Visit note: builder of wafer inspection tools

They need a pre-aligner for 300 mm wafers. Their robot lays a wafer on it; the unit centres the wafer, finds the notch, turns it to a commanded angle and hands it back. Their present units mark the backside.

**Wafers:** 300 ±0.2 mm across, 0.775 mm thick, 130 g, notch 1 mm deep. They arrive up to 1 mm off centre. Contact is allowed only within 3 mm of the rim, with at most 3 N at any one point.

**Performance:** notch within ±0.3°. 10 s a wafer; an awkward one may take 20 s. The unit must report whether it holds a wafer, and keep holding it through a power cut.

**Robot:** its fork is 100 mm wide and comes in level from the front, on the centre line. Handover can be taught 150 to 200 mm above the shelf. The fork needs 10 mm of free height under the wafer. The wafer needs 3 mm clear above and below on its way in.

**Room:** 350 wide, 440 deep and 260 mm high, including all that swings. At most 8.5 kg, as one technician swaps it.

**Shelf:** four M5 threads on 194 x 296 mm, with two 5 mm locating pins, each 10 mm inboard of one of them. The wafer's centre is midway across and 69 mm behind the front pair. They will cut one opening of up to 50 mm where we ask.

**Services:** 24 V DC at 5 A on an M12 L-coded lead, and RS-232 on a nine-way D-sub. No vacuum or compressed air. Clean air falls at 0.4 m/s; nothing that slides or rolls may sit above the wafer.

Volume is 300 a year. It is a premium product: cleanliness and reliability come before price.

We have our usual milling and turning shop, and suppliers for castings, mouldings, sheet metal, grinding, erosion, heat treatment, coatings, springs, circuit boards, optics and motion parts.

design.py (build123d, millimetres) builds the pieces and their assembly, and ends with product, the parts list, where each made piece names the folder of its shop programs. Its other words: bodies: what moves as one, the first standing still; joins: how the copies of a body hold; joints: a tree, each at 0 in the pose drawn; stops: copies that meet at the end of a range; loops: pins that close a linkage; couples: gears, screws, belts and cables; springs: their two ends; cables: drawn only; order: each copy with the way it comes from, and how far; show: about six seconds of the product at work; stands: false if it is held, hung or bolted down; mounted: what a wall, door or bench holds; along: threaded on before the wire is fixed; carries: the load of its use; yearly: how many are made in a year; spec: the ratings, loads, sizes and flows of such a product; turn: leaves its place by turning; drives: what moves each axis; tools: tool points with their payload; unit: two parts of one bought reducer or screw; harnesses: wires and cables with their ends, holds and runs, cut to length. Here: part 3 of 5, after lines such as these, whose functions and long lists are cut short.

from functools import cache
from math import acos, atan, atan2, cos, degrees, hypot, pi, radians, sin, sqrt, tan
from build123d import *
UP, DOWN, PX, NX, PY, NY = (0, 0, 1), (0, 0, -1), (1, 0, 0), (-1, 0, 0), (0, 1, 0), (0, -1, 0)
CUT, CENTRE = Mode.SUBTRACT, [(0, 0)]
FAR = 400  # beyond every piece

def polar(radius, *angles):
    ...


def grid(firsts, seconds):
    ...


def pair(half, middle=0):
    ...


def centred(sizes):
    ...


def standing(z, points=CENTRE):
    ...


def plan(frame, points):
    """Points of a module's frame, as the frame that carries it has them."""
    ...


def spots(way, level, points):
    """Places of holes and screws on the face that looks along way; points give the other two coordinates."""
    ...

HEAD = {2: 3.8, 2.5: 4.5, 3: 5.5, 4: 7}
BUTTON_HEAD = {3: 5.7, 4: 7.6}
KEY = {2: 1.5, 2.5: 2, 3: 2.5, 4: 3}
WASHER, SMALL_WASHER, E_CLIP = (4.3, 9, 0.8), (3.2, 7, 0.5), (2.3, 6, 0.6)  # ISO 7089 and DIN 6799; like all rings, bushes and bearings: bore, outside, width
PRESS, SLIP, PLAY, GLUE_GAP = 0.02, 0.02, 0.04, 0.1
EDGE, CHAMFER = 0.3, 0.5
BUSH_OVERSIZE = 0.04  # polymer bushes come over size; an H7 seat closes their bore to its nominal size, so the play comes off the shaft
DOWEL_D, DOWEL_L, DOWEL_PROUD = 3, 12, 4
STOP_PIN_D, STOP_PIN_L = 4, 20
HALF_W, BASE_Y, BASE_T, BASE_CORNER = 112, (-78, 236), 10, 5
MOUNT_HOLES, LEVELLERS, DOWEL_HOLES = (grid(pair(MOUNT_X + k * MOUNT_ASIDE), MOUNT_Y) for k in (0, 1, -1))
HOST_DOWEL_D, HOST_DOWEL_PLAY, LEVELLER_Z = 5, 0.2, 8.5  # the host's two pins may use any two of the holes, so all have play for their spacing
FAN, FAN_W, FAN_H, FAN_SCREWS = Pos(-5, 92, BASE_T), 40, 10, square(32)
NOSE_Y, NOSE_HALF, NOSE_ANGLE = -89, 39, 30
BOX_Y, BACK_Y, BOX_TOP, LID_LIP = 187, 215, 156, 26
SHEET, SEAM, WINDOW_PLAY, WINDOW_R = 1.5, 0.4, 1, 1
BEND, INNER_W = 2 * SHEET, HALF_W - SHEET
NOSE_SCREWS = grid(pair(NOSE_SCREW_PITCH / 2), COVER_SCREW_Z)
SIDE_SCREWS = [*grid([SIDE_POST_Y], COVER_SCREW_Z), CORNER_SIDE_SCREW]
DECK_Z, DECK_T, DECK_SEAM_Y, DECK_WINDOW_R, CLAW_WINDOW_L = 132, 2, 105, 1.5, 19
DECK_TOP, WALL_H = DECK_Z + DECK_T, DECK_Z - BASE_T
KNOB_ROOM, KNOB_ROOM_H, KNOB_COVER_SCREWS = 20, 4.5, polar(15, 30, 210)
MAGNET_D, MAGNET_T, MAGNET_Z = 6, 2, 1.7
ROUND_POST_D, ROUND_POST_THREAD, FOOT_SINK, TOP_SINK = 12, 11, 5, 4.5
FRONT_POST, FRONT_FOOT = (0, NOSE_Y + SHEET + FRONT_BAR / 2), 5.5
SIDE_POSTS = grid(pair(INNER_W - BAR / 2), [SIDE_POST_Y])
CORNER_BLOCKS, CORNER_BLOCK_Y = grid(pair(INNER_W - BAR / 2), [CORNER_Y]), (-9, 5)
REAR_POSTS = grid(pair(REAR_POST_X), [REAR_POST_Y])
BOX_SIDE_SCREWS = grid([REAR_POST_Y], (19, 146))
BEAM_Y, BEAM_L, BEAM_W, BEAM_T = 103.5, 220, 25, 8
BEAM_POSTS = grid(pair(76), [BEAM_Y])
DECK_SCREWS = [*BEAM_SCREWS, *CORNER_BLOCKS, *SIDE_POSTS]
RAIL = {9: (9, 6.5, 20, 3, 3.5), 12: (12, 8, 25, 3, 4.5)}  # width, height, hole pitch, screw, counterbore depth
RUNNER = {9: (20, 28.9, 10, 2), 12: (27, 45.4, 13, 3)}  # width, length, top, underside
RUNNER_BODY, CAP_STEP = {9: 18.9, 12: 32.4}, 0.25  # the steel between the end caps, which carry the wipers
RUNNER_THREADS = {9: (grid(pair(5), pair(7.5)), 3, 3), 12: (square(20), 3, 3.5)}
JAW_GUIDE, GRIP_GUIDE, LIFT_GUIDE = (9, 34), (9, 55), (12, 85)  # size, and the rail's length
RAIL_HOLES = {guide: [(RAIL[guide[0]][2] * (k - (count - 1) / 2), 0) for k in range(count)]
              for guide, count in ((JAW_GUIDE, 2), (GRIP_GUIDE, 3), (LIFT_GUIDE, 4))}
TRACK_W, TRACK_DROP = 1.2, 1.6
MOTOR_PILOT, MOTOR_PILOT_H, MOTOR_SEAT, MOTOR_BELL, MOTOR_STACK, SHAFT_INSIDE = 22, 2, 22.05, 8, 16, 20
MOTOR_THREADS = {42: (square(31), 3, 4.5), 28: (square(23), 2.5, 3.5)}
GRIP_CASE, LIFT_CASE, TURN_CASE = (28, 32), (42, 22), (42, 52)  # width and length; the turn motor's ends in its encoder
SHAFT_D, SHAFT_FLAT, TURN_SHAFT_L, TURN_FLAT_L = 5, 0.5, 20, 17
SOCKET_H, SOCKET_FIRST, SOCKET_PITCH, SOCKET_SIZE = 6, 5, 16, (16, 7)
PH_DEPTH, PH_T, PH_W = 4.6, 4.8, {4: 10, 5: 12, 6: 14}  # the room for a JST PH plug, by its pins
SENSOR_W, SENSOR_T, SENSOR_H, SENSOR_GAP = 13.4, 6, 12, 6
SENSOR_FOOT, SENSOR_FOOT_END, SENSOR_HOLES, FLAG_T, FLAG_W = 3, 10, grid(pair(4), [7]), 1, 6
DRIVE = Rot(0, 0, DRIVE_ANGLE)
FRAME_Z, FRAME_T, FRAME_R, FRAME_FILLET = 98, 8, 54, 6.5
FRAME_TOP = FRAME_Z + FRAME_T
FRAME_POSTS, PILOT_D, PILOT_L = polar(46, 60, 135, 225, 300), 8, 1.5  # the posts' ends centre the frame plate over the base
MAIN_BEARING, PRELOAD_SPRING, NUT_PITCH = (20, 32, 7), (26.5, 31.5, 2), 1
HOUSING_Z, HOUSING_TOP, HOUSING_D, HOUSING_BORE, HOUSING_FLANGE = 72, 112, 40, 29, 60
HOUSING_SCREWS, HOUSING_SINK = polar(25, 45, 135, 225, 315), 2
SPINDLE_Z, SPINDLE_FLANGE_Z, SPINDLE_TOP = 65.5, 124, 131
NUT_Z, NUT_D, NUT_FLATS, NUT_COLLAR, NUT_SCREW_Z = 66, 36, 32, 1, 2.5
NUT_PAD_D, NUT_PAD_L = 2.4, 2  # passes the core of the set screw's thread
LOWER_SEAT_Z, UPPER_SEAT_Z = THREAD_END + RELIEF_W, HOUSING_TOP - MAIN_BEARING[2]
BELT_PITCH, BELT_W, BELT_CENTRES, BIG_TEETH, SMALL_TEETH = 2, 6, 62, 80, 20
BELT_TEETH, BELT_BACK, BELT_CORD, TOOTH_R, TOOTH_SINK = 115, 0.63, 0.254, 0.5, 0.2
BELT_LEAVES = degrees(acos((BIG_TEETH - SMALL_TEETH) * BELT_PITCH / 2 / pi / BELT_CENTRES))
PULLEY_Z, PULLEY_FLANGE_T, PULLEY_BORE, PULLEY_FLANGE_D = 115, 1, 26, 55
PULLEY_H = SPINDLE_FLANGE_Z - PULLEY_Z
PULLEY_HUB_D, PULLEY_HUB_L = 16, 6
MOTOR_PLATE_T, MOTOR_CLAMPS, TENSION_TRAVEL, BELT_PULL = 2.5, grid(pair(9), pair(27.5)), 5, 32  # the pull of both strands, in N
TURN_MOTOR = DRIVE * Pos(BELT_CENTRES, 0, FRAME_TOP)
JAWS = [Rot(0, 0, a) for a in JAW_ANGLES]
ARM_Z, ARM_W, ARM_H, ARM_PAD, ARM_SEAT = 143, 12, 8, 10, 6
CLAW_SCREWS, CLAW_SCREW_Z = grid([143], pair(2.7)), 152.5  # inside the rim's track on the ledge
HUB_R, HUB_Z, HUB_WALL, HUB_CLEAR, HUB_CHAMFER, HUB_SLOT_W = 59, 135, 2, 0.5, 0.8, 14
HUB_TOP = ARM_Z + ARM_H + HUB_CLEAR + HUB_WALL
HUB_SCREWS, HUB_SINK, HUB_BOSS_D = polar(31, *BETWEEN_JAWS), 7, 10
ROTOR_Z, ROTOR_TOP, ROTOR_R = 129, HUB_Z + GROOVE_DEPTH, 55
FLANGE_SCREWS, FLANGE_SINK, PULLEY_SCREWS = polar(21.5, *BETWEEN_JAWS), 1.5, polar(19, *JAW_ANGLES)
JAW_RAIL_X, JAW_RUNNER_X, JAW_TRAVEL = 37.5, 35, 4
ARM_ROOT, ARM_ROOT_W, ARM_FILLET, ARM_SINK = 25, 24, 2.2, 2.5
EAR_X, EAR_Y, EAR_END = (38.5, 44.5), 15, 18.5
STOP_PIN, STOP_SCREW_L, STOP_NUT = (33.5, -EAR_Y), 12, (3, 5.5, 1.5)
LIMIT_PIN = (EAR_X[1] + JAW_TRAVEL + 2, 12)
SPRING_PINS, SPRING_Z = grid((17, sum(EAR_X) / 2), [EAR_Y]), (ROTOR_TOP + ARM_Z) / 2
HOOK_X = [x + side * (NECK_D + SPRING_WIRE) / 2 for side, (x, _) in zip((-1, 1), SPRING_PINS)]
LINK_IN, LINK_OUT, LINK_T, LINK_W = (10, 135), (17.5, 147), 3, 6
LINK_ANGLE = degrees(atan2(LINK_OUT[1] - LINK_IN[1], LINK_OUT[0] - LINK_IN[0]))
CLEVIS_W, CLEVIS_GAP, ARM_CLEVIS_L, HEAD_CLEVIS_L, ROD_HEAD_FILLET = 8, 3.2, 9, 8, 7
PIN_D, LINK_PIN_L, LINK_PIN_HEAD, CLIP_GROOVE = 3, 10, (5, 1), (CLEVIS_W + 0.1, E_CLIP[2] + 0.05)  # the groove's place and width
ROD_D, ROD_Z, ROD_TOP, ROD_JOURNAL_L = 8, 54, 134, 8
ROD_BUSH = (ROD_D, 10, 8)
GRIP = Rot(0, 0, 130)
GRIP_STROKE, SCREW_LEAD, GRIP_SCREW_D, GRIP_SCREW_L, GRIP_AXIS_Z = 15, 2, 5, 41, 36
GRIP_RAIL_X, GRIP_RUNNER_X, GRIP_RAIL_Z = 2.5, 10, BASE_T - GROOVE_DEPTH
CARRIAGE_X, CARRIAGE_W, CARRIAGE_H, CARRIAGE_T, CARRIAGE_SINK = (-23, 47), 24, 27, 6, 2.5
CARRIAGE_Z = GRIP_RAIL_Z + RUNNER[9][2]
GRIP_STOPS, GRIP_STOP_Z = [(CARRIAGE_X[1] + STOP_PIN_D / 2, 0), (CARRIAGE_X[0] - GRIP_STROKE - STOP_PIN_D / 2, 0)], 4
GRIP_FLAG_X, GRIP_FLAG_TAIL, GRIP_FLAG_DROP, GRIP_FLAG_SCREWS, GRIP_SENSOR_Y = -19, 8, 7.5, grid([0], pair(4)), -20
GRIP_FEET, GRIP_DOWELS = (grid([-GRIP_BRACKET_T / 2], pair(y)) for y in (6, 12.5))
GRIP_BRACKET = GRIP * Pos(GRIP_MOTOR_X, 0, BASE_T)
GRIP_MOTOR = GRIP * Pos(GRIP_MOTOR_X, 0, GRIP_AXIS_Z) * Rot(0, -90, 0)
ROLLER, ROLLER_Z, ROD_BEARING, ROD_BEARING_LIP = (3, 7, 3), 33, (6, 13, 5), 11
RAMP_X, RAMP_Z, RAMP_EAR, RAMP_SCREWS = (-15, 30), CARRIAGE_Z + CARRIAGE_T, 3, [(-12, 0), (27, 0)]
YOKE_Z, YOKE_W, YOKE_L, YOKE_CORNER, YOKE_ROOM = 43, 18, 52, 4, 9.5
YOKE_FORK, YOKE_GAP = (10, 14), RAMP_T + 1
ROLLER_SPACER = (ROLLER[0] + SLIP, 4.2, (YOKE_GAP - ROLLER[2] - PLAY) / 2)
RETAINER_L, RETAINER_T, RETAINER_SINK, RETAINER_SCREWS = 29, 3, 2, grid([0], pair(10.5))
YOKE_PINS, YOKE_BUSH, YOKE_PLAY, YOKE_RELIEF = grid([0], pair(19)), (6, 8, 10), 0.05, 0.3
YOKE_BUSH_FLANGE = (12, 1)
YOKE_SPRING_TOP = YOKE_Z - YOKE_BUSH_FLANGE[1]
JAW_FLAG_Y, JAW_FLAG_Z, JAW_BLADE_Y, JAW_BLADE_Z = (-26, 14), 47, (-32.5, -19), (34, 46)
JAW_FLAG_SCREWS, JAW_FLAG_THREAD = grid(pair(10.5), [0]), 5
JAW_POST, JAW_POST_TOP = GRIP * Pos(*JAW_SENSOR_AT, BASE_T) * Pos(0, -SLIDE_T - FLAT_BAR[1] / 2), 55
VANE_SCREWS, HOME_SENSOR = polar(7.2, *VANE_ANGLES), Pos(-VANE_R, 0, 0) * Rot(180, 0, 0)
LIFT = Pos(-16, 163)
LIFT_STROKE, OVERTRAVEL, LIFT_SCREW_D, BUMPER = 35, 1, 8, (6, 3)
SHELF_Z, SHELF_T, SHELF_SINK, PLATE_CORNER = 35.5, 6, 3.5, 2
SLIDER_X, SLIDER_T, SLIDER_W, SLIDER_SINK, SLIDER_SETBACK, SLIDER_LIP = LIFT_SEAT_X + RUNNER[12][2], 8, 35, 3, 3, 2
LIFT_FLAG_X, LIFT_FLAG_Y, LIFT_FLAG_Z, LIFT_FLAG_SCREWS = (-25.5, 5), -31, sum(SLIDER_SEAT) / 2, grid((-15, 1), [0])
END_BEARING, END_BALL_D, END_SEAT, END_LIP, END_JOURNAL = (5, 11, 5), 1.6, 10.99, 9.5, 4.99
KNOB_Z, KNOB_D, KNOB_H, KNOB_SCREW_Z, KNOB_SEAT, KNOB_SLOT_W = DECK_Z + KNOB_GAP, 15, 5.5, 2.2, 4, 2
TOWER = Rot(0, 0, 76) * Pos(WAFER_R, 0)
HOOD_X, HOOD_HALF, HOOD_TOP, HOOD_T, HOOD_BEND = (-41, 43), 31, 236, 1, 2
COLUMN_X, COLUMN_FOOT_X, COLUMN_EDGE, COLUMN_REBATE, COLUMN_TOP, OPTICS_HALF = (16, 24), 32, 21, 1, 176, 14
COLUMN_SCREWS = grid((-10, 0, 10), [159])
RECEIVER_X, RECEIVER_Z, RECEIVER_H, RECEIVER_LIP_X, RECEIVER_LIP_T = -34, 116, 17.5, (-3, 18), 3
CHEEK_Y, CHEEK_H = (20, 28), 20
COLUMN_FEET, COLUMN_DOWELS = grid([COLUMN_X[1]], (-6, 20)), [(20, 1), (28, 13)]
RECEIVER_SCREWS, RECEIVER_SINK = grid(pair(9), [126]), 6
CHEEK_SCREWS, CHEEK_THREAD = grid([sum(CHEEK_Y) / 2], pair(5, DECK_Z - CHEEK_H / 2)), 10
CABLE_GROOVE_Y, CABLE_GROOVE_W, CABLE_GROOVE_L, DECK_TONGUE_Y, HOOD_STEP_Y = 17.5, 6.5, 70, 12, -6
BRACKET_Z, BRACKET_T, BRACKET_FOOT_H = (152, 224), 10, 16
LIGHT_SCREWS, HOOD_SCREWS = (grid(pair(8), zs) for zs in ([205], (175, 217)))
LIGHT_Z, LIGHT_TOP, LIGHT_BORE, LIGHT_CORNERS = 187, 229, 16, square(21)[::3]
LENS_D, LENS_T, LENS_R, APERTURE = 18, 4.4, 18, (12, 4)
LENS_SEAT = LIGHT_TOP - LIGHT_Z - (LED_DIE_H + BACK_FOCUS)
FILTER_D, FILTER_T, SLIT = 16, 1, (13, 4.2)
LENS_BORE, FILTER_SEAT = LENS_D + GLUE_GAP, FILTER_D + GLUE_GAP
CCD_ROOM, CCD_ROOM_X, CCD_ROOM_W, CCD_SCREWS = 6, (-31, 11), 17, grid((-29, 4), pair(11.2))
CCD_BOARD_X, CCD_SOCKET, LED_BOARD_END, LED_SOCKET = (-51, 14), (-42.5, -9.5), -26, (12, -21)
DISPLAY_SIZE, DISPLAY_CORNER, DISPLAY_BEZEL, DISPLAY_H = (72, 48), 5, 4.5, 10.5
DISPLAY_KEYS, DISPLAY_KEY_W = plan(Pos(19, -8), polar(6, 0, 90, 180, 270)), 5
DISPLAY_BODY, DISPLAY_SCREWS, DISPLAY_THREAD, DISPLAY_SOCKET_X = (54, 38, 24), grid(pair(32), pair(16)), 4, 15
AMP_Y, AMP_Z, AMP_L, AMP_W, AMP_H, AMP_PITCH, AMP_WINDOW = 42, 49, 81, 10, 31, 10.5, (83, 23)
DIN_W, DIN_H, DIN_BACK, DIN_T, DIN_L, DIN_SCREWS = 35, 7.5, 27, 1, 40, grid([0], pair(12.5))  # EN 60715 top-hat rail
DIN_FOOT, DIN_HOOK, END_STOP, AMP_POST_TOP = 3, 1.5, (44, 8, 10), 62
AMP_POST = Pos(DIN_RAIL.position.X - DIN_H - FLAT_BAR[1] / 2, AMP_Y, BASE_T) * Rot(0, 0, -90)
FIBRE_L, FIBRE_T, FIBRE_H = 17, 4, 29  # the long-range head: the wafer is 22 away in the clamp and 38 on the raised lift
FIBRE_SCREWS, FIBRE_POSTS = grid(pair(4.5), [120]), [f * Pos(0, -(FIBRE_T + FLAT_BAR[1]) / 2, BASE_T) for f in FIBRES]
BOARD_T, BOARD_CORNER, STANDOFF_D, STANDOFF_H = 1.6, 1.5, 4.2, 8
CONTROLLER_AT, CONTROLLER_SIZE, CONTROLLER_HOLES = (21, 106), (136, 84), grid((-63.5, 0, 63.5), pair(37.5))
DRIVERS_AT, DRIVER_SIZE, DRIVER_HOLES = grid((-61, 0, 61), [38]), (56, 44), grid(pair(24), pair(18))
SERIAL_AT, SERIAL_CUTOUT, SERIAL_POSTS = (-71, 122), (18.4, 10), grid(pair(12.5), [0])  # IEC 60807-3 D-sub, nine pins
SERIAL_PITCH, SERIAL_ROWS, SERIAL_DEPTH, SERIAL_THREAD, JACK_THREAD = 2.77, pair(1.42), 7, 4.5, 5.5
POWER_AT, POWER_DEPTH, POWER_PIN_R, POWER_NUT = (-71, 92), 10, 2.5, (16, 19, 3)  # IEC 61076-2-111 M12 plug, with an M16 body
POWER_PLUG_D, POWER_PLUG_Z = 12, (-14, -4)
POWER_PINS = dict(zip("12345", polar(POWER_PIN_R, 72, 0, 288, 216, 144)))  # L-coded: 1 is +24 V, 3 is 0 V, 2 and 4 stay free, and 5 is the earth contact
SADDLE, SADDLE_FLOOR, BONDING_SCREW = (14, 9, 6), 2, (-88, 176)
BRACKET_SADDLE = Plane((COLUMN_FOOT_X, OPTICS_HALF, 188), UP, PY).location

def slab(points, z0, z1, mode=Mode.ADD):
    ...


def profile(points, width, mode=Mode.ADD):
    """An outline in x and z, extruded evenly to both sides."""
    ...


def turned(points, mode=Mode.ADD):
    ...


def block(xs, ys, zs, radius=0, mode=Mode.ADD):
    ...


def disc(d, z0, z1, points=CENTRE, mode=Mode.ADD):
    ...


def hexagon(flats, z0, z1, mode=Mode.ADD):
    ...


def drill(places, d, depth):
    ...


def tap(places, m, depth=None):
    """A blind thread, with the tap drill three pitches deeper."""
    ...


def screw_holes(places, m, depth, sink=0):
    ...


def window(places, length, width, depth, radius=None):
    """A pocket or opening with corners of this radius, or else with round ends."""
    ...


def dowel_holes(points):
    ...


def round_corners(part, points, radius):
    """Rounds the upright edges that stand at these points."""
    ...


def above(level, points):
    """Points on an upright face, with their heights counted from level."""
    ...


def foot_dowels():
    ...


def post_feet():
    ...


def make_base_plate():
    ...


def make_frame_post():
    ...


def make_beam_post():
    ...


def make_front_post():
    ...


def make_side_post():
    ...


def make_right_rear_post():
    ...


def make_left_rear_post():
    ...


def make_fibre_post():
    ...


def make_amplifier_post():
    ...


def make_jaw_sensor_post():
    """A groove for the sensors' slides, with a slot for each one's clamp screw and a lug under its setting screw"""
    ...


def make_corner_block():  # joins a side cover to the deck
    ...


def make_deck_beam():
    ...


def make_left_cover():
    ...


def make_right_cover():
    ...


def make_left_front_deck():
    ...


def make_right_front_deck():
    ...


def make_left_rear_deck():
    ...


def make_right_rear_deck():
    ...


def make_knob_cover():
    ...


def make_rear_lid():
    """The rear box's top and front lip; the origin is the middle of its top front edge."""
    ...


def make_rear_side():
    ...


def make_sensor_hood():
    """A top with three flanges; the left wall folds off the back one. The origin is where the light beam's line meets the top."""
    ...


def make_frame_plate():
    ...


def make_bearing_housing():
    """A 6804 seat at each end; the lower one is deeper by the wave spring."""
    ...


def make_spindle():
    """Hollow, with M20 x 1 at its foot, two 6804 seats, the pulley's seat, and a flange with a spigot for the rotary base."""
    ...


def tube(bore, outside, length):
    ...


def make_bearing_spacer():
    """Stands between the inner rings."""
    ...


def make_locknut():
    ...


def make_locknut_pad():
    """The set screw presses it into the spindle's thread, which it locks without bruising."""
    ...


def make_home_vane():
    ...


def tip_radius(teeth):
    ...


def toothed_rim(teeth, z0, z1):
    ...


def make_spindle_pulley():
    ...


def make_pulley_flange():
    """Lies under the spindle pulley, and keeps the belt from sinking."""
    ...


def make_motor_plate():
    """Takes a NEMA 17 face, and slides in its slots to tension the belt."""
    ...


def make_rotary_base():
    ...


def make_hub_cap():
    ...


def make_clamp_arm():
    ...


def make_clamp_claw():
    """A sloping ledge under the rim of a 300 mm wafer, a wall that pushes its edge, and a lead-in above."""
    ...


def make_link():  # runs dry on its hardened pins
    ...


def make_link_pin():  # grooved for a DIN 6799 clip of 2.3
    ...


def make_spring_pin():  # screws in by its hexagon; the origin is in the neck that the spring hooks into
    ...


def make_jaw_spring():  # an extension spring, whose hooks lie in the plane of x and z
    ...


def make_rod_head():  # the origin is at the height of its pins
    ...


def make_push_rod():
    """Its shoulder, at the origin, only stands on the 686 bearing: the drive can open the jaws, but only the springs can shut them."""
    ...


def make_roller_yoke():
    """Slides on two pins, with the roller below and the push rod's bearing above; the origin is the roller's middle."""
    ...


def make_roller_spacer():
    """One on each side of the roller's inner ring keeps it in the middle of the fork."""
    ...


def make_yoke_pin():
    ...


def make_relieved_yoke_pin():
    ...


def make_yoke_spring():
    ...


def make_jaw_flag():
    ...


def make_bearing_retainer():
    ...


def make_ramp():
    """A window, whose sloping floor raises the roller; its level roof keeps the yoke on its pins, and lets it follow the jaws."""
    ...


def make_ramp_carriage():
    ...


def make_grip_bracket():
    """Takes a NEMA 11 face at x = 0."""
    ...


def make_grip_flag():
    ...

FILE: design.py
def make_hand_knob():  # knurled, and slotted for a screwdriver: it winds the lift with the power off
    bore, rim = END_BEARING[0] / 2, KNOB_D / 2
    with BuildPart() as part:
        turned([(bore, 0), (rim - EDGE, 0), (rim, EDGE), (rim, KNOB_H - EDGE), (rim - EDGE, KNOB_H), (bore, KNOB_H)])
        drill(spots(NY, -rim, [(0, KNOB_SCREW_Z)]), 2.5, rim)
        block(pair(KNOB_D), pair(KNOB_SLOT_W / 2), (KNOB_SEAT, KNOB_H), mode=CUT)
    return part.part


# ---------------------------------------------------------------- edge sensor

def make_sensor_column():
    front, back = COLUMN_X
    groove = Plane((COLUMN_FOOT_X, CABLE_GROOVE_Y, WALL_H), UP, PX).location
    with BuildPart() as part:
        block(COLUMN_X, (-OPTICS_HALF, COLUMN_EDGE), (0, COLUMN_TOP - BASE_T))
        block((front, front + COLUMN_REBATE), (OPTICS_HALF, COLUMN_EDGE), (WALL_H, COLUMN_TOP), mode=CUT)
        drill(spots(PX, back, above(BASE_T, COLUMN_SCREWS)), 3, back - front)
        # The foot under the deck, with a groove for the light's cable
        block((front, COLUMN_FOOT_X), (-OPTICS_HALF, CHEEK_Y[1]), (0, WALL_H))
        window([groove], CABLE_GROOVE_L, CABLE_GROOVE_W, COLUMN_FOOT_X - back)
        screw_holes(spots(PX, COLUMN_FOOT_X, above(BASE_T, RECEIVER_SCREWS)), 3, COLUMN_FOOT_X - front, RECEIVER_SINK)
        screw_holes(spots(PX, COLUMN_FOOT_X, above(BASE_T, CHEEK_SCREWS)), 3, COLUMN_FOOT_X - front)
        tap(spots(DOWN, 0, COLUMN_FEET), 4)
        dowel_holes(COLUMN_DOWELS)
    return part.part


def make_sensor_cheek():
    """Walls the left side of the deck's opening, and carries the deck's edge there."""
    with BuildPart() as part:
        block((RECEIVER_X, COLUMN_X[0]), CHEEK_Y, (-CHEEK_H, 0))
        tap(spots(PX, COLUMN_X[0], above(DECK_Z, CHEEK_SCREWS)), 3, CHEEK_THREAD)
    return part.part


def make_light_bracket():  # joins column, light housing and hood
    front, back, (low, high) = COLUMN_X[1], HOOD_X[1] - HOOD_T, BRACKET_Z
    foot = front + BRACKET_T
    with BuildPart() as part:
        profile([(front, 0), (foot, 0), (foot, BRACKET_FOOT_H), (back, BRACKET_FOOT_H), (back, high - low), (front, high - low)], 2 * OPTICS_HALF)
        screw_holes(spots(PX, foot, above(low, COLUMN_SCREWS)), 3, BRACKET_T)
        screw_holes(spots(PX, back, above(low, LIGHT_SCREWS)), 3, back - front, back - foot)
        tap(spots(PX, back, above(low, HOOD_SCREWS)), 3)
        tap([Pos(0, 0, -low) * BRACKET_SADDLE], 3)
    return part.part


def make_light_housing():
    """Holds the LED in the lens's focus, for a parallel beam; only its heel on the column is outside the hood."""
    (front, back), heel, height = COLUMN_X, COLUMN_TOP - LIGHT_Z, LIGHT_TOP - LIGHT_Z
    with BuildPart() as part:
        profile([(-OPTICS_HALF, 0), (front, 0), (front, heel), (back, heel), (back, height), (-OPTICS_HALF, height)], 2 * OPTICS_HALF)
        # The light's way, and the threads for board, aperture and bracket
        disc(LIGHT_BORE, 0, height, mode=CUT)
        disc(LENS_BORE, 0, LENS_SEAT, mode=CUT)
        tap(spots(DOWN, 0, LIGHT_CORNERS) + spots(UP, height, LIGHT_CORNERS), 2)
        tap(spots(PX, back, above(LIGHT_Z, LIGHT_SCREWS)), 3)
    return part.part


def make_aperture_plate():
    with BuildPart() as part:
        block(pair(OPTICS_HALF), pair(OPTICS_HALF), (0, FLAG_T), PLATE_CORNER)
        window(standing(FLAG_T), *APERTURE, FLAG_T, WINDOW_R)
        screw_holes(spots(UP, FLAG_T, LIGHT_CORNERS), 2, FLAG_T)
    return part.part


def make_receiver_housing():
    """A dark box over the CCD, with a slit under a flush filter, and a lip that finds the column's edge."""
    lip_fillet, room_fillet = 2.2, 3.5
    with BuildPart() as part:
        block((RECEIVER_X, COLUMN_X[0]), pair(OPTICS_HALF), (0, RECEIVER_H))
        block(RECEIVER_LIP_X, (-OPTICS_HALF - RECEIVER_LIP_T, -OPTICS_HALF), (0, RECEIVER_H))
        round_corners(part, [(RECEIVER_LIP_X[0], -OPTICS_HALF)], lip_fillet)
        # The CCD's room, the light's way, and the threads for board and column
        block(CCD_ROOM_X, pair(CCD_ROOM_W / 2), (0, CCD_ROOM), room_fillet, CUT)
        window(standing(RECEIVER_H), *SLIT, RECEIVER_H)
        drill(spots(UP, RECEIVER_H, CENTRE), FILTER_SEAT, FILTER_T)
        tap(spots(DOWN, 0, CCD_SCREWS), 2)
        tap(spots(PX, COLUMN_X[0], above(RECEIVER_Z, RECEIVER_SCREWS)), 3)
    return part.part


# ---------------------------------------------------------------- boards

def board(xs, ys, holes, m):
    with BuildPart() as part:
        block(xs, ys, (0, BOARD_T), BOARD_CORNER)
        drill(spots(UP, BOARD_T, holes), m + 0.2, BOARD_T)
    return part.part


def make_controller_board():
    return board(*centred(CONTROLLER_SIZE), CONTROLLER_HOLES, 3)


def make_driver_board():
    return board(*centred(DRIVER_SIZE), DRIVER_HOLES, 3)


def make_ccd_board():
    return board(CCD_BOARD_X, pair(OPTICS_HALF), CCD_SCREWS, 2)


def make_led_board():
    return board((-OPTICS_HALF, COLUMN_X[1]), (LED_BOARD_END, OPTICS_HALF), [(x, -y) for x, y in LIGHT_CORNERS], 2)


# ---------------------------------------------------------------- bought units

def motor_socket(size, length, k):
    """The middle of a motor's socket's mouth; they are counted from its tail."""
    return 0, size / 2 + SOCKET_H, SOCKET_FIRST + k * SOCKET_PITCH - length


def make_stepper(size, length, shaft, sockets=(6,)):
    """A motor's case, below its face at z = 0, with JST PH sockets of so many pins toward +y."""
    holes, m, depth = MOTOR_THREADS[size]
    with BuildPart() as part:
        block(pair(size / 2), pair(size / 2), (-length, 0))
        chamfer(part.edges().filter_by(Axis.Z), size / 14)
        with BuildSketch(Plane.XY.offset(-MOTOR_BELL)):  # the stator's corners, between the end bells
            with GridLocations(size, size, 2, 2):
                RegularPolygon(size / 7, 4)
        extrude(amount=-min(MOTOR_STACK, length - 2 * MOTOR_BELL), mode=CUT)
        disc(MOTOR_PILOT, 0, MOTOR_PILOT_H)
        disc(shaft + 0.1, -SHAFT_INSIDE, MOTOR_PILOT_H, mode=CUT)
        drill(spots(UP, 0, holes), m, depth)
        for k, pins in enumerate(sockets):
            _, mouth, z = motor_socket(size, length, k)
            block(pair(SOCKET_SIZE[0] / 2), (size / 2, mouth), pair(SOCKET_SIZE[1] / 2, z))
            block(pair(PH_W[pins] / 2), (mouth - PH_DEPTH, mouth), pair(PH_T / 2, z), mode=CUT)
    return part.part


def make_motor_shaft(d, length, journal=0, flat=0):
    """A motor's shaft or lead screw (thread drawn plain), with the lengths of the journal and the flat at its end."""
    with BuildPart() as part:
        disc(d, -SHAFT_INSIDE, length - journal)
        if journal:
            disc(END_JOURNAL, length - journal, length)
            chamfer(part.edges().sort_by(Axis.Z)[-1], EDGE)
        if flat:
            block(pair(d), (SHAFT_D / 2 - SHAFT_FLAT, d), (length - flat, length), mode=CUT)
    return part.part


def make_lead_nut(bore, body, flange, holes, m):
    """body and flange: diameter and length, below and above z = 0."""
    with BuildPart() as part:
        disc(flange[0], 0, flange[1])
        disc(body[0], -body[1], 0)
        disc(bore + 0.1, -body[1], flange[1], mode=CUT)
        screw_holes(spots(UP, flange[1], holes), m, flange[1])
    return part.part


def make_motor_pulley():
    with BuildPart() as part:
        toothed_rim(SMALL_TEETH, PULLEY_FLANGE_T, PULLEY_H - PULLEY_FLANGE_T)
        disc(PULLEY_HUB_D, PULLEY_H - PULLEY_FLANGE_T, PULLEY_H)
        disc(PULLEY_HUB_D, -PULLEY_HUB_L, PULLEY_FLANGE_T)
        disc(SHAFT_D, -PULLEY_HUB_L, PULLEY_H, mode=CUT)
        drill(spots(PY, PULLEY_HUB_D / 2, [(0, -PULLEY_HUB_L / 2)]), 3, PULLEY_HUB_D / 2)
    return part.part


def belt_line(above_tips):
    """The closed way round both pulleys, from where it leaves the big one."""
    on_big = polar(tip_radius(BIG_TEETH) + above_tips, BELT_LEAVES, 180, -BELT_LEAVES)
    on_small = plan(Pos(BELT_CENTRES, 0), polar(tip_radius(SMALL_TEETH) + above_tips, -BELT_LEAVES, 0, BELT_LEAVES))
    with BuildLine(mode=Mode.PRIVATE) as line:
        Line(on_big[2], on_small[0])
        ThreePointArc(*on_small)
        Line(on_small[2], on_big[0])
        ThreePointArc(*on_big)
    return line.wire()


def make_belt():
    back, cord, land = belt_line(BELT_BACK), belt_line(BELT_CORD), belt_line(0)
    steps = [k / BELT_TEETH for k in range(BELT_TEETH)]
    with BuildPart() as part:
        with BuildSketch():
            make_face(back.edges())
            make_face(land.edges(), mode=CUT)
            with Locations(*[cord @ t + (cord % t).rotate(Axis.Z, 90) * (BELT_CORD + TOOTH_SINK) for t in steps]):
                Circle(TOOTH_R)
        extrude(amount=BELT_W)
    return part.part


@cache
def make_rail(guide):
    size, length = guide
    width, height, _, m, sink = RAIL[size]
    with BuildPart() as part:
        block(pair(length / 2), pair(width / 2), (0, height))
        for y in pair(width / 2):
            block(pair(FAR), pair(TRACK_W / 2, y), pair(TRACK_W / 2, height - TRACK_DROP), mode=CUT)
        screw_holes(spots(UP, height, RAIL_HOLES[guide]), m, height, sink)
    return part.part


@cache
def make_runner(size):
    (width, length, top, under), (rail_w, rail_h, *_), (holes, m, depth) = RUNNER[size], RAIL[size], RUNNER_THREADS[size]
    ball = (TRACK_W - PLAY) / 2
    with BuildPart() as part:
        block(pair(RUNNER_BODY[size] / 2), pair(width / 2), (under, top))
        block(pair(length / 2), pair(width / 2 - CAP_STEP), (under, top - CAP_STEP))
        block(pair(length), pair((rail_w + PLAY) / 2), (0, rail_h + PLAY), mode=CUT)
        for y in pair(rail_w / 2):
            block(pair(length / 2), pair(ball, y), pair(ball, rail_h - TRACK_DROP))
        drill(spots(UP, top, holes), m, depth)
    return part.part


def race(bore, outside):
    return round(bore + 0.32 * (outside - bore), 1)


def make_inner_ring(bore, outside, width):
    return tube(bore, race(bore, outside), width)


def make_outer_ring(bore, outside, width):
    return tube(race(bore, outside) + 0.1, outside, width)


def make_end_bearing_ring(inner):
    """The 685's row of balls, drawn as one with the outer ring, holds the inner ring by its groove"""
    bore, outside, width = END_BEARING
    with BuildPart() as part:
        add((make_inner_ring if inner else make_outer_ring)(*END_BEARING))
        with Locations((0, 0, width / 2)):
            Torus((bore + outside) / 4, (END_BALL_D + inner * PLAY) / 2, mode=CUT if inner else Mode.ADD)
    return part.part


def make_bush(bore, outside, length):
    return tube(bore + PLAY, outside + BUSH_OVERSIZE, length)


def make_flanged_bush(bore, outside, length, flange, flange_t):  # sizes as ISO 3547-1
    with BuildPart() as part:
        add(make_bush(bore, outside, length))
        add(tube(bore + PLAY, flange, flange_t))
    return part.part


def make_slot_sensor():
    """A fork whose flag passes along y, with a foot for two screws."""
    with BuildPart() as part:
        block(pair(SENSOR_W / 2), pair(SENSOR_T / 2), (0, SENSOR_H))
        block(pair(SENSOR_GAP / 2), pair(SENSOR_T / 2), (SENSOR_H / 2, SENSOR_H), mode=CUT)
        block(pair(SENSOR_W / 2), (SENSOR_T / 2, SENSOR_FOOT_END), (0, SENSOR_FOOT))
        screw_holes(spots(UP, SENSOR_FOOT, SENSOR_HOLES), 2.5, SENSOR_FOOT)
    return part.part


def make_fibre_head():
    eyes, eye = grid(pair(5), [0]), (5, 2.4)
    with BuildPart() as part:
        block(pair(FIBRE_L / 2), pair(FIBRE_T / 2), (-FIBRE_H, 0), WINDOW_R)
        window(standing(0, eyes), *eye, EDGE, CHAMFER)
        screw_holes(spots(PY, FIBRE_T / 2, above(DECK_TOP, FIBRE_SCREWS)), 2.5, FIBRE_T)
    return part.part


def rail_clip():
    """Cuts a foot so that it hooks behind the lips of a top-hat rail, at z = 0."""
    block(pair(DIN_W / 2), pair(FAR), (-DIN_T, 0), mode=CUT)
    block(pair(DIN_W / 2 - DIN_HOOK), pair(FAR), (-DIN_FOOT, -DIN_T), mode=CUT)


def make_fibre_amplifier():
    half, corner, (nose_l, nose_fall, nose_r) = AMP_L / 2, 2, (9, 3.5, 8)
    readout_at, readout, keys, key, recess = (2, 0), (34, 6), grid((25, 33), [0]), (6, 5), 0.4
    with BuildPart() as part:
        profile([(-half, -DIN_FOOT), (half, -DIN_FOOT), (half, AMP_H, corner), (nose_l - half, AMP_H, nose_r), (-half, AMP_H - nose_fall, corner)], AMP_W)
        rail_clip()
        window(standing(AMP_H, [readout_at]), *readout, recess, WINDOW_R)
        window(standing(AMP_H, keys), *key, recess, WINDOW_R)
    return part.part


def make_end_stop():
    """Clamps on the upright rail, and carries the amplifiers."""
    length, width, height = END_STOP
    with BuildPart() as part:
        profile([(-length / 2, -DIN_FOOT), (length / 2, -DIN_FOOT), (length / 2, height, PLATE_CORNER), (-length / 2, height, PLATE_CORNER)], width)
        rail_clip()
        drill(spots(UP, height, grid(pair(length / 4), [0])), HEAD[3], height / 4)  # its two clamping screws lie sunk here
    return part.part


def make_din_rail():
    outer, inner = DIN_BACK / 2, DIN_BACK / 2 - DIN_T
    half = [(outer, -DIN_H), (outer, -DIN_T), (DIN_W / 2, -DIN_T), (DIN_W / 2, 0), (inner, 0), (inner, DIN_T - DIN_H)]
    with BuildPart() as part:
        profile(half + [(-x, z) for x, z in reversed(half)], DIN_L)
        screw_holes(spots(UP, DIN_T - DIN_H, DIN_SCREWS), 4, DIN_T)
    return part.part


def make_display():
    depth, inset, bevel, recess = DISPLAY_BODY[2], 0.5, 2, 0.2
    with BuildPart() as part:
        block(*centred(DISPLAY_SIZE), (0, DISPLAY_BEZEL), DISPLAY_CORNER)
        block(*centred(s - 2 * inset for s in DISPLAY_SIZE), (DISPLAY_BEZEL, DISPLAY_H), DISPLAY_CORNER - inset)
        chamfer(part.edges().group_by(Axis.Z)[-1], bevel)
        window(standing(DISPLAY_H, DISPLAY_KEYS), DISPLAY_KEY_W, DISPLAY_KEY_W, recess, WINDOW_R)
        block(*centred(DISPLAY_BODY[:2]), (-depth, 0), WINDOW_R)
        drill(spots(DOWN, 0, DISPLAY_SCREWS), 3, DISPLAY_THREAD)
        block(pair(PH_W[4] / 2, DISPLAY_SOCKET_X), pair(PH_T / 2), (-depth, PH_DEPTH - depth), mode=CUT)  # JST PH socket
    return part.part


def make_serial_socket():
    """A nine-pin D-sub with threaded inserts; its flange lies on z = 0 and its shell points to -z."""
    flange, flange_t, body, insert_d, pin_d, pin_l = (30.8, 12.5), 1, (19, 10.6), 5.5, 1, 5
    shell_l, shell, mouth = 6, (9.3, 7.7, 4.6, 2.5), (8.8, 7.35, 4.2, 2.1)  # half of the long side, the short side and the height; corner
    with BuildPart() as part:
        block(*centred(flange), (0, flange_t), WINDOW_R)
        block(*centred(body), (flange_t, SERIAL_DEPTH), PLATE_CORNER)
        disc(insert_d, flange_t, SERIAL_THREAD, SERIAL_POSTS)
        drill(spots(DOWN, 0, SERIAL_POSTS), 3, SERIAL_THREAD)
        for (long, short, y, corner), mode in ((shell, Mode.ADD), (mouth, CUT)):
            slab([(-long, y, corner), (-short, -y, corner), (short, -y, corner), (long, y, corner)], -shell_l, 0, mode)
        disc(pin_d, -pin_l, 0, [(k * SERIAL_PITCH / 2, SERIAL_ROWS[1 - k % 2]) for k in range(-4, 5)])
    return part.part


def make_jack_post():
    flats, height, bore, floor = 5, 4.5, 2.8, 0.8
    with BuildPart() as part:
        hexagon(flats, 0, height)
        disc(bore, floor, height, mode=CUT)
        disc(3, -JACK_THREAD, 0)
    return part.part

def make_power_socket():
    """An M12 panel plug; its collar lies under z = 0 and its M16 body points to +z."""
    (body, flats, _), (mouth, collar) = POWER_NUT, POWER_PLUG_Z
    bore, floor, pin_d, pin_l, earth_l = 8.4, -5, 1.5, 7, 8.5
    with BuildPart() as part:
        hexagon(flats, collar, 0)
        disc(body, 0, POWER_DEPTH)
        disc(POWER_PLUG_D, mouth, collar)
        disc(bore, mouth, floor, mode=CUT)
        disc(pin_d, floor - pin_l, floor, POWER_PINS.values())
        disc(pin_d, floor - earth_l, floor, [POWER_PINS["5"]])  # mates first
    return part.part


def make_fan():
    """It blows toward its struts, at z = 0; frame and impeller are drawn as one"""
    bore, hub, strut, corner, blades, blade, pitch = FAN_W - 2, 18, 1.5, 4, 7, (10, 9, 0.8), 35
    with BuildPart() as part:
        block(pair(FAN_W / 2), pair(FAN_W / 2), (0, FAN_H), corner)
        disc(bore, 0, FAN_H, mode=CUT)
        disc(hub, 0, FAN_H - CHAMFER)
        with PolarLocations(0, 2, angular_range=180):
            Box(FAN_W, strut, strut, align=(Align.CENTER, Align.CENTER, Align.MIN))
        with Locations((0, 0, (FAN_H + strut) / 2)), PolarLocations((hub + blade[0]) / 2 - 1, blades):
            Box(*blade, rotation=(pitch, 0, 0))
        screw_holes(spots(UP, FAN_H, FAN_SCREWS), 3, FAN_H)
    return part.part


def make_lens():
    with BuildPart() as part:
        with Locations((0, 0, LENS_R - LENS_T)):
            Sphere(LENS_R)
        disc(LENS_D, -2 * LENS_T, 0, mode=Mode.INTERSECT)
    return part.part


def make_filter():
    with BuildPart() as part:
        disc(FILTER_D, -FILTER_T, 0)
    return part.part


def make_tie_saddle():
    """The wires lie along x on its two bridges, and the tie passes under them."""
    (length, width, height), (tie_w, tie_t), bridge_t = SADDLE, (4, 1.4), 1
    with BuildPart() as part:
        block(pair(length / 2), pair(width / 2), (0, height), PLATE_CORNER)
        block(pair(tie_w / 2), pair(width), (height - bridge_t - tie_t, height - bridge_t), mode=CUT)
        screw_holes(spots(UP, height, CENTRE), 3, height, height - SADDLE_FLOOR)
    return part.part


def make_bumper():
    d, height = BUMPER
    with BuildPart() as part:
        turned([(0, 0), (d / 2, 0), (d / 2 - CHAMFER, -height), (0, -height)])
    return part.part


# ---------------------------------------------------------------- standard parts

def shank(m, length):
    return [(m / 2, 0), (m / 2, 0.12 * m - length), (0.38 * m, -length), (0, -length)]


@cache
def make_cap_screw(m, length):
    with BuildPart() as part:
        turned([(0, m), (0.45 * HEAD[m], m), (HEAD[m] / 2, 0.9 * m), (HEAD[m] / 2, 0), *shank(m, length)])
        hexagon(KEY[m], 0.45 * m, m, CUT)
    return part.part


@cache
def make_button_screw(m, length):
    rim, top = BUTTON_HEAD[m] / 2, 0.55 * m
    with BuildPart() as part:
        with BuildSketch(Plane.XZ):
            with BuildLine():
                Polyline((rim, 0.15 * top), (rim, 0), *shank(m, length), (0, top), (0.45 * rim, top))
                RadiusArc((0.45 * rim, top), (rim, 0.15 * top), rim)
            make_face()
        revolve(axis=Axis.Z)
        hexagon(KEY[m] - 0.5, 0.35 * top, top, CUT)
    return part.part


@cache
def make_set_screw(m, length):
    with BuildPart() as part:
        turned([(0, 0), *shank(m, length)])
        hexagon(m / 2, -min(0.4 * length, m), 0, CUT)
    return part.part


def make_nut(m, flats, height):
    with BuildPart() as part:
        hexagon(flats, 0, height)
        disc(m, 0, height, mode=CUT)
    return part.part


def make_e_clip():
    (bore, outside, thick), throat, mouth = E_CLIP, 0.95, 1.4
    with BuildPart() as part:
        disc(outside, 0, thick)
        disc(bore, 0, thick, mode=CUT)
        slab([(0, -throat), (0, throat), (-1, throat), (-outside / 2, mouth), (-outside / 2, -mouth), (-1, -throat)], 0, thick, CUT)
    return part.part


def make_dowel(d, length):
    with BuildPart() as part:
        disc(d, 0, length)
        chamfer(part.edges().filter_by(GeomType.CIRCLE), d / 10)
    return part.part


def make_magnet():
    with BuildPart() as part:
        disc(MAGNET_D, 0, MAGNET_T)
        chamfer(part.edges().filter_by(GeomType.CIRCLE), MAGNET_T / 10)
    return part.part


# ---------------------------------------------------------------- assembly

def each(piece, places, frames=Location()):
    """Copies of a piece at these places, in one frame or in each of several."""
    return [frame * place * piece for frame in (frames if isinstance(frames, list) else [frames]) for place in places]


def rail_screws(guide):
    _, height, _, _, sink = RAIL[guide[0]]
    return spots(UP, height - sink, RAIL_HOLES[guide])


if __name__ == "__main__":
    cap, button, grub = make_cap_screw, make_button_screw, make_set_screw
    main_bearings = [Pos(0, 0, HOUSING_Z), Pos(0, 0, UPPER_SEAT_Z)]
    jaw_rails = [jaw * Pos(JAW_RAIL_X, 0, HUB_Z) for jaw in JAWS]
    jaw_runners = [jaw * Pos(JAW_RUNNER_X, 0, HUB_Z) for jaw in JAWS]
    clip_y = CLEVIS_W / 2 - CLIP_GROOVE[0] - (CLIP_GROOVE[1] - E_CLIP[2]) / 2
    clips = [Plane((x, clip_y, z), UP, NY).location for x, z in (LINK_IN, LINK_OUT)]
    grip_rail, grip_runner = GRIP * Pos(GRIP_RAIL_X, 0, GRIP_RAIL_Z), GRIP * Pos(GRIP_RUNNER_X, 0, GRIP_RAIL_Z)
    grip_nut = GRIP * Pos(CARRIAGE_X[1], 0, GRIP_AXIS_Z) * Rot(0, 90, 0)
    grip_flag = GRIP * Pos(GRIP_FLAG_X, 0, RAMP_Z)
    roller = GRIP * Pos(0, ROLLER[2] / 2, ROLLER_Z) * Rot(90, 0, 0)
    jaw_flag = GRIP * Plane((YOKE_W / 2, 0, JAW_FLAG_Z), PY, PX).location
    lift_flag = LIFT * Pos(0, LIFT_FLAG_Y, LIFT_FLAG_Z) * Rot(90, 0, 0)
    stop_screw, nut_screw = [(-EAR_Y, ARM_Z + ARM_H / 2)], [(0, NUT_Z + NUT_SCREW_Z)]
    bumper_x = SLIDER_X + SLIDER_T / 2
    assembly = Compound(children=[
        Location() * make_base_plate(),  # Base plate-1
        *each(grub(5, 8), spots(UP, LEVELLER_Z, LEVELLERS)),  # Levelling screw
        *each(make_dowel(DOWEL_D, DOWEL_L), standing(BASE_T + DOWEL_PROUD - DOWEL_L, foot_dowels())),  # Foot dowel
        Pos(*FRONT_POST, BASE_T) * make_front_post(),  # Front post-1
        *each(make_side_post(), standing(BASE_T, SIDE_POSTS)),  # Side post
        Pos(*REAR_POSTS[0], BASE_T) * make_left_rear_post(),  # Left rear post-1
        Pos(*REAR_POSTS[1], BASE_T) * make_right_rear_post(),  # Right rear post-1
        *each(make_beam_post(), standing(BASE_T, BEAM_POSTS)),  # Beam post
        *each(make_fibre_post(), FIBRE_POSTS),  # Fibre post
        AMP_POST * make_amplifier_post(),  # Amplifier post-1
        JAW_POST * make_jaw_sensor_post(),  # Jaw sensor post-1
        *each(cap(4, 12), spots(DOWN, FOOT_SINK, post_feet())),  # Post foot screw
        Pos(0, BEAM_Y, DECK_Z) * make_deck_beam(),  # Deck beam-1
        *each(cap(4, 12), spots(UP, DECK_Z - TOP_SINK, BEAM_POSTS)),  # Beam screw

        Pos(0, 0, BASE_T) * make_left_cover(),  # Left cover-1
        Pos(0, 0, BASE_T) * make_right_cover(),  # Right cover-1
        *each(make_corner_block(), standing(DECK_Z, CORNER_BLOCKS)),  # Corner block
        *each(button(3, 6), spots(NY, NOSE_Y, NOSE_SCREWS)),  # Nose screw
        *each(button(3, 6), spots(NX, -HALF_W, SIDE_SCREWS + BOX_SIDE_SCREWS)),  # Left screw
        *each(button(3, 6), spots(PX, HALF_W, SIDE_SCREWS + BOX_SIDE_SCREWS)),  # Right screw
        Pos(0, 0, DECK_Z) * make_left_front_deck(),  # Left front deck-1
        Pos(0, 0, DECK_Z) * make_right_front_deck(),  # Right front deck-1
        Pos(0, 0, DECK_Z) * make_left_rear_deck(),  # Left rear deck-1
        Pos(0, 0, DECK_Z) * make_right_rear_deck(),  # Right rear deck-1
        *each(button(3, 8), spots(UP, DECK_TOP, DECK_SCREWS)),  # Deck screw
        LIFT * Pos(0, 0, DECK_TOP) * make_knob_cover(),  # Knob cover-1
        *each(button(3, 8), spots(UP, DECK_TOP, KNOB_COVER_SCREWS), LIFT),  # Knob cover screw
        *each(make_magnet(), standing(DECK_TOP + MAGNET_Z, KNOB_COVER_SCREWS), LIFT),  # Knob cover magnet
        *each(make_rear_side(), [Plane((x, BOX_Y, BASE_T), PY, PX).location for x in (-HALF_W, INNER_W)]),  # Rear side
        Pos(0, BOX_Y, BOX_TOP) * make_rear_lid(),  # Rear lid-1
        *each(button(3, 6), spots(UP, BOX_TOP, REAR_POSTS)),  # Rear lid screw
        TOWER * Pos(0, 0, HOOD_TOP) * make_sensor_hood(),  # Sensor hood-1
        *each(button(3, 6), spots(PX, HOOD_X[1], HOOD_SCREWS), TOWER),  # Hood screw

        *each(make_frame_post(), standing(BASE_T, FRAME_POSTS), DRIVE),  # Frame post
        *each(cap(4, 12), spots(DOWN, FOOT_SINK, FRAME_POSTS), DRIVE),  # Frame foot screw
        DRIVE * Pos(0, 0, FRAME_Z) * make_frame_plate(),  # Frame plate-1
        *each(cap(4, 16), spots(UP, FRAME_TOP, FRAME_POSTS), DRIVE),  # Frame screw
        DRIVE * Pos(0, 0, HOUSING_Z) * make_bearing_housing(),  # Bearing housing-1
        *each(cap(4, 12), spots(DOWN, FRAME_Z + HOUSING_SINK, HOUSING_SCREWS), DRIVE),  # Housing screw
        *each(make_outer_ring(*MAIN_BEARING), main_bearings),  # Spindle bearing outer
        *each(make_inner_ring(*MAIN_BEARING), main_bearings),  # Spindle bearing inner
        Pos(0, 0, SPINDLE_Z) * make_spindle(),  # Spindle-1
        Pos(0, 0, HOUSING_Z + MAIN_BEARING[2]) * make_bearing_spacer(),  # Bearing spacer-1
        Pos(0, 0, HOUSING_Z + MAIN_BEARING[2]) * tube(*PRELOAD_SPRING),  # Preload washer-1
        GRIP * Pos(0, 0, NUT_Z) * make_locknut(),  # Locknut-1
        *each(make_locknut_pad(), spots(NY, MAIN_BEARING[0] / 2 + NUT_PAD_L, nut_screw), GRIP),  # Locknut pad
        *each(grub(3, 4), spots(PY, NUT_FLATS / 2, nut_screw), GRIP),  # Locknut set screw
        Pos(0, 0, SPINDLE_Z) * make_home_vane(),  # Home vane-1
        *each(cap(2, 5), spots(DOWN, SPINDLE_Z - FLAG_T, VANE_SCREWS)),  # Vane screw
        Pos(0, 0, PULLEY_Z + PULLEY_FLANGE_T) * make_spindle_pulley(),  # Spindle pulley-1
        Pos(0, 0, PULLEY_Z) * make_pulley_flange(),  # Pulley flange-1
        *each(button(3, 12), spots(DOWN, PULLEY_Z, PULLEY_SCREWS)),  # Pulley screw
        TURN_MOTOR * make_motor_plate(),  # Motor plate-1
        *each(tube(*WASHER), standing(MOTOR_PLATE_T, MOTOR_CLAMPS), TURN_MOTOR),  # Tension washer
        *each(cap(4, 10), spots(UP, MOTOR_PLATE_T + WASHER[2], MOTOR_CLAMPS), TURN_MOTOR),  # Tension screw
        TURN_MOTOR * make_stepper(*TURN_CASE, SHAFT_D, sockets=(5, 6)),  # Turn motor-1
        TURN_MOTOR * make_motor_shaft(SHAFT_D, TURN_SHAFT_L, flat=TURN_FLAT_L),  # Turn motor shaft-1
        *each(cap(3, 6), spots(UP, MOTOR_PLATE_T, MOTOR_THREADS[42][0]), TURN_MOTOR),  # Turn motor screw
        DRIVE * Pos(BELT_CENTRES, 0, PULLEY_Z) * make_motor_pulley(),  # Motor pulley-1
        *each(grub(3, 6), spots(PY, PULLEY_HUB_D / 2, [(BELT_CENTRES, PULLEY_Z - PULLEY_HUB_L / 2)]), DRIVE),  # Pulley set screw
        DRIVE * Pos(0, 0, PULLEY_Z + (PULLEY_H - BELT_W) / 2) * make_belt(),  # Belt-1

        Pos(0, 0, ROTOR_Z) * make_rotary_base(),  # Rotary base-1
        *each(cap(4, 10), spots(UP, ROTOR_TOP - FLANGE_SINK, FLANGE_SCREWS)),  # Flange screw
        *each(make_rail(JAW_GUIDE), jaw_rails),  # Jaw rail
        *each(cap(3, 8), rail_screws(JAW_GUIDE), jaw_rails),  # Jaw rail screw
        *each(make_runner(9), jaw_runners),  # Jaw runner
        *each(make_clamp_arm(), standing(ARM_Z), JAWS),  # Clamp arm
        *each(button(3, 6), spots(UP, ARM_Z - HUB_Z + ARM_H - ARM_SINK, RUNNER_THREADS[9][0]), jaw_runners),  # Clamp arm screw
        *each(make_clamp_claw(), standing(ARM_Z), JAWS),  # Clamp claw
        *each(cap(2, 8), spots(UP, CLAW_SCREW_Z, CLAW_SCREWS), JAWS),  # Clamp claw screw
        *each(make_dowel(STOP_PIN_D, STOP_PIN_L), standing(ROTOR_Z + CHAMFER, [STOP_PIN]), JAWS),  # Jaw stop pin
        *each(make_dowel(PIN_D, STOP_PIN_L), standing(ROTOR_Z + CHAMFER, [LIMIT_PIN]), JAWS),  # Jaw limit pin
        *each(grub(3, STOP_SCREW_L), spots(PX, STOP_PIN[0] + STOP_PIN_D / 2 + STOP_SCREW_L, stop_screw), JAWS),  # Jaw stop screw
        *each(make_nut(*STOP_NUT), spots(PX, EAR_X[1], stop_screw), JAWS),  # Jaw stop nut
        *each(make_spring_pin(), [Pos(*SPRING_PINS[0], SPRING_Z), Pos(*SPRING_PINS[1], SPRING_Z) * Rot(180, 0, 0)], JAWS),  # Spring pin
        *each(make_jaw_spring(), [Plane((HOOK_X[0], EAR_Y, SPRING_Z), PY, PX).location], JAWS),  # Jaw spring
        *each(make_link(), [Pos(LINK_IN[0], 0, LINK_IN[1]) * Rot(90, 0, 0) * Rot(0, 0, LINK_ANGLE)], JAWS),  # Link
        *each(make_link_pin(), spots(PY, CLEVIS_W / 2, [LINK_IN, LINK_OUT]), JAWS),  # Link pin
        *each(make_e_clip(), clips, JAWS),  # Link clip
        JAWS[0] * Pos(0, 0, LINK_IN[1]) * make_rod_head(),  # Rod head-1
        Pos(0, 0, LINK_IN[1] + LINK_W / 2) * cap(3, 10),  # Rod head screw-1
        Pos(0, 0, ROD_Z) * make_push_rod(),  # Push rod-1
        *each(make_bush(*ROD_BUSH), standing(SPINDLE_Z) + standing(SPINDLE_TOP - ROD_BUSH[2])),  # Rod bush
        Pos(0, 0, HUB_Z) * make_hub_cap(),  # Hub cap-1
        *each(cap(3, 16), spots(UP, HUB_TOP - HUB_SINK, HUB_SCREWS)),  # Hub screw

        Pos(0, 0, ROD_Z - ROD_BEARING[2]) * make_inner_ring(*ROD_BEARING),  # Rod bearing inner-1
        Pos(0, 0, ROD_Z - ROD_BEARING[2]) * make_outer_ring(*ROD_BEARING),  # Rod bearing outer-1
        GRIP * Pos(0, 0, ROLLER_Z) * make_roller_yoke(),  # Roller yoke-1
        GRIP * Pos(0, 0, ROD_Z) * make_bearing_retainer(),  # Bearing retainer-1
        *each(cap(2.5, 12), spots(DOWN, YOKE_Z + RETAINER_SINK, RETAINER_SCREWS), GRIP),  # Retainer screw
        *each(make_flanged_bush(*YOKE_BUSH, *YOKE_BUSH_FLANGE), standing(YOKE_SPRING_TOP, YOKE_PINS), GRIP),  # Yoke bush
        GRIP * Pos(*YOKE_PINS[0], BASE_T) * make_yoke_pin(),  # Yoke pin-1
        GRIP * Pos(*YOKE_PINS[1], BASE_T) * make_relieved_yoke_pin(),  # Relieved yoke pin-1
        *each(make_yoke_spring(), standing(BASE_T, YOKE_PINS), GRIP),  # Yoke spring
        jaw_flag * make_jaw_flag(),  # Jaw flag-1
        *each(cap(2.5, 5), spots(UP, FLAG_T, JAW_FLAG_SCREWS), jaw_flag),  # Jaw flag screw
        roller * make_inner_ring(*ROLLER),  # Roller inner-1
        roller * make_outer_ring(*ROLLER),  # Roller-1
        *each(make_roller_spacer(), standing(ROLLER[2]) + standing(-ROLLER_SPACER[2]), roller),  # Roller spacer
        *each(make_dowel(ROLLER[0], YOKE_FORK[1]), spots(PY, -YOKE_FORK[1] / 2, [(0, ROLLER_Z)]), GRIP),  # Roller pin
        grip_rail * make_rail(GRIP_GUIDE),  # Grip rail-1
        *each(cap(3, 8), rail_screws(GRIP_GUIDE), grip_rail),  # Grip rail screw
        grip_runner * make_runner(9),  # Grip runner-1
        GRIP * Pos(0, 0, CARRIAGE_Z) * make_ramp_carriage(),  # Ramp carriage-1
        *each(cap(3, 6), spots(UP, RUNNER[9][2] + CARRIAGE_T - CARRIAGE_SINK, RUNNER_THREADS[9][0]), grip_runner),  # Carriage screw
        GRIP * Pos(0, 0, RAMP_Z) * make_ramp(),  # Ramp-1
        *each(cap(2.5, 8), spots(UP, RAMP_Z + RAMP_EAR, RAMP_SCREWS), GRIP),  # Ramp screw
        grip_flag * Rot(0, 0, -90) * make_grip_flag(),  # Grip flag-1
        *each(cap(2.5, 6), spots(UP, FLAG_T, GRIP_FLAG_SCREWS), grip_flag),  # Grip flag screw
        *each(make_dowel(STOP_PIN_D, STOP_PIN_L), standing(GRIP_STOP_Z, GRIP_STOPS), GRIP),  # Grip stop pin
        GRIP_BRACKET * make_grip_bracket(),  # Grip bracket-1
        *each(cap(4, 12), spots(DOWN, FOOT_SINK - BASE_T, GRIP_FEET), GRIP_BRACKET),  # Grip foot screw
        GRIP_MOTOR * make_stepper(*GRIP_CASE, GRIP_SCREW_D),  # Grip motor-1
        GRIP_MOTOR * make_motor_shaft(GRIP_SCREW_D, GRIP_SCREW_L),  # Grip lead screw-1
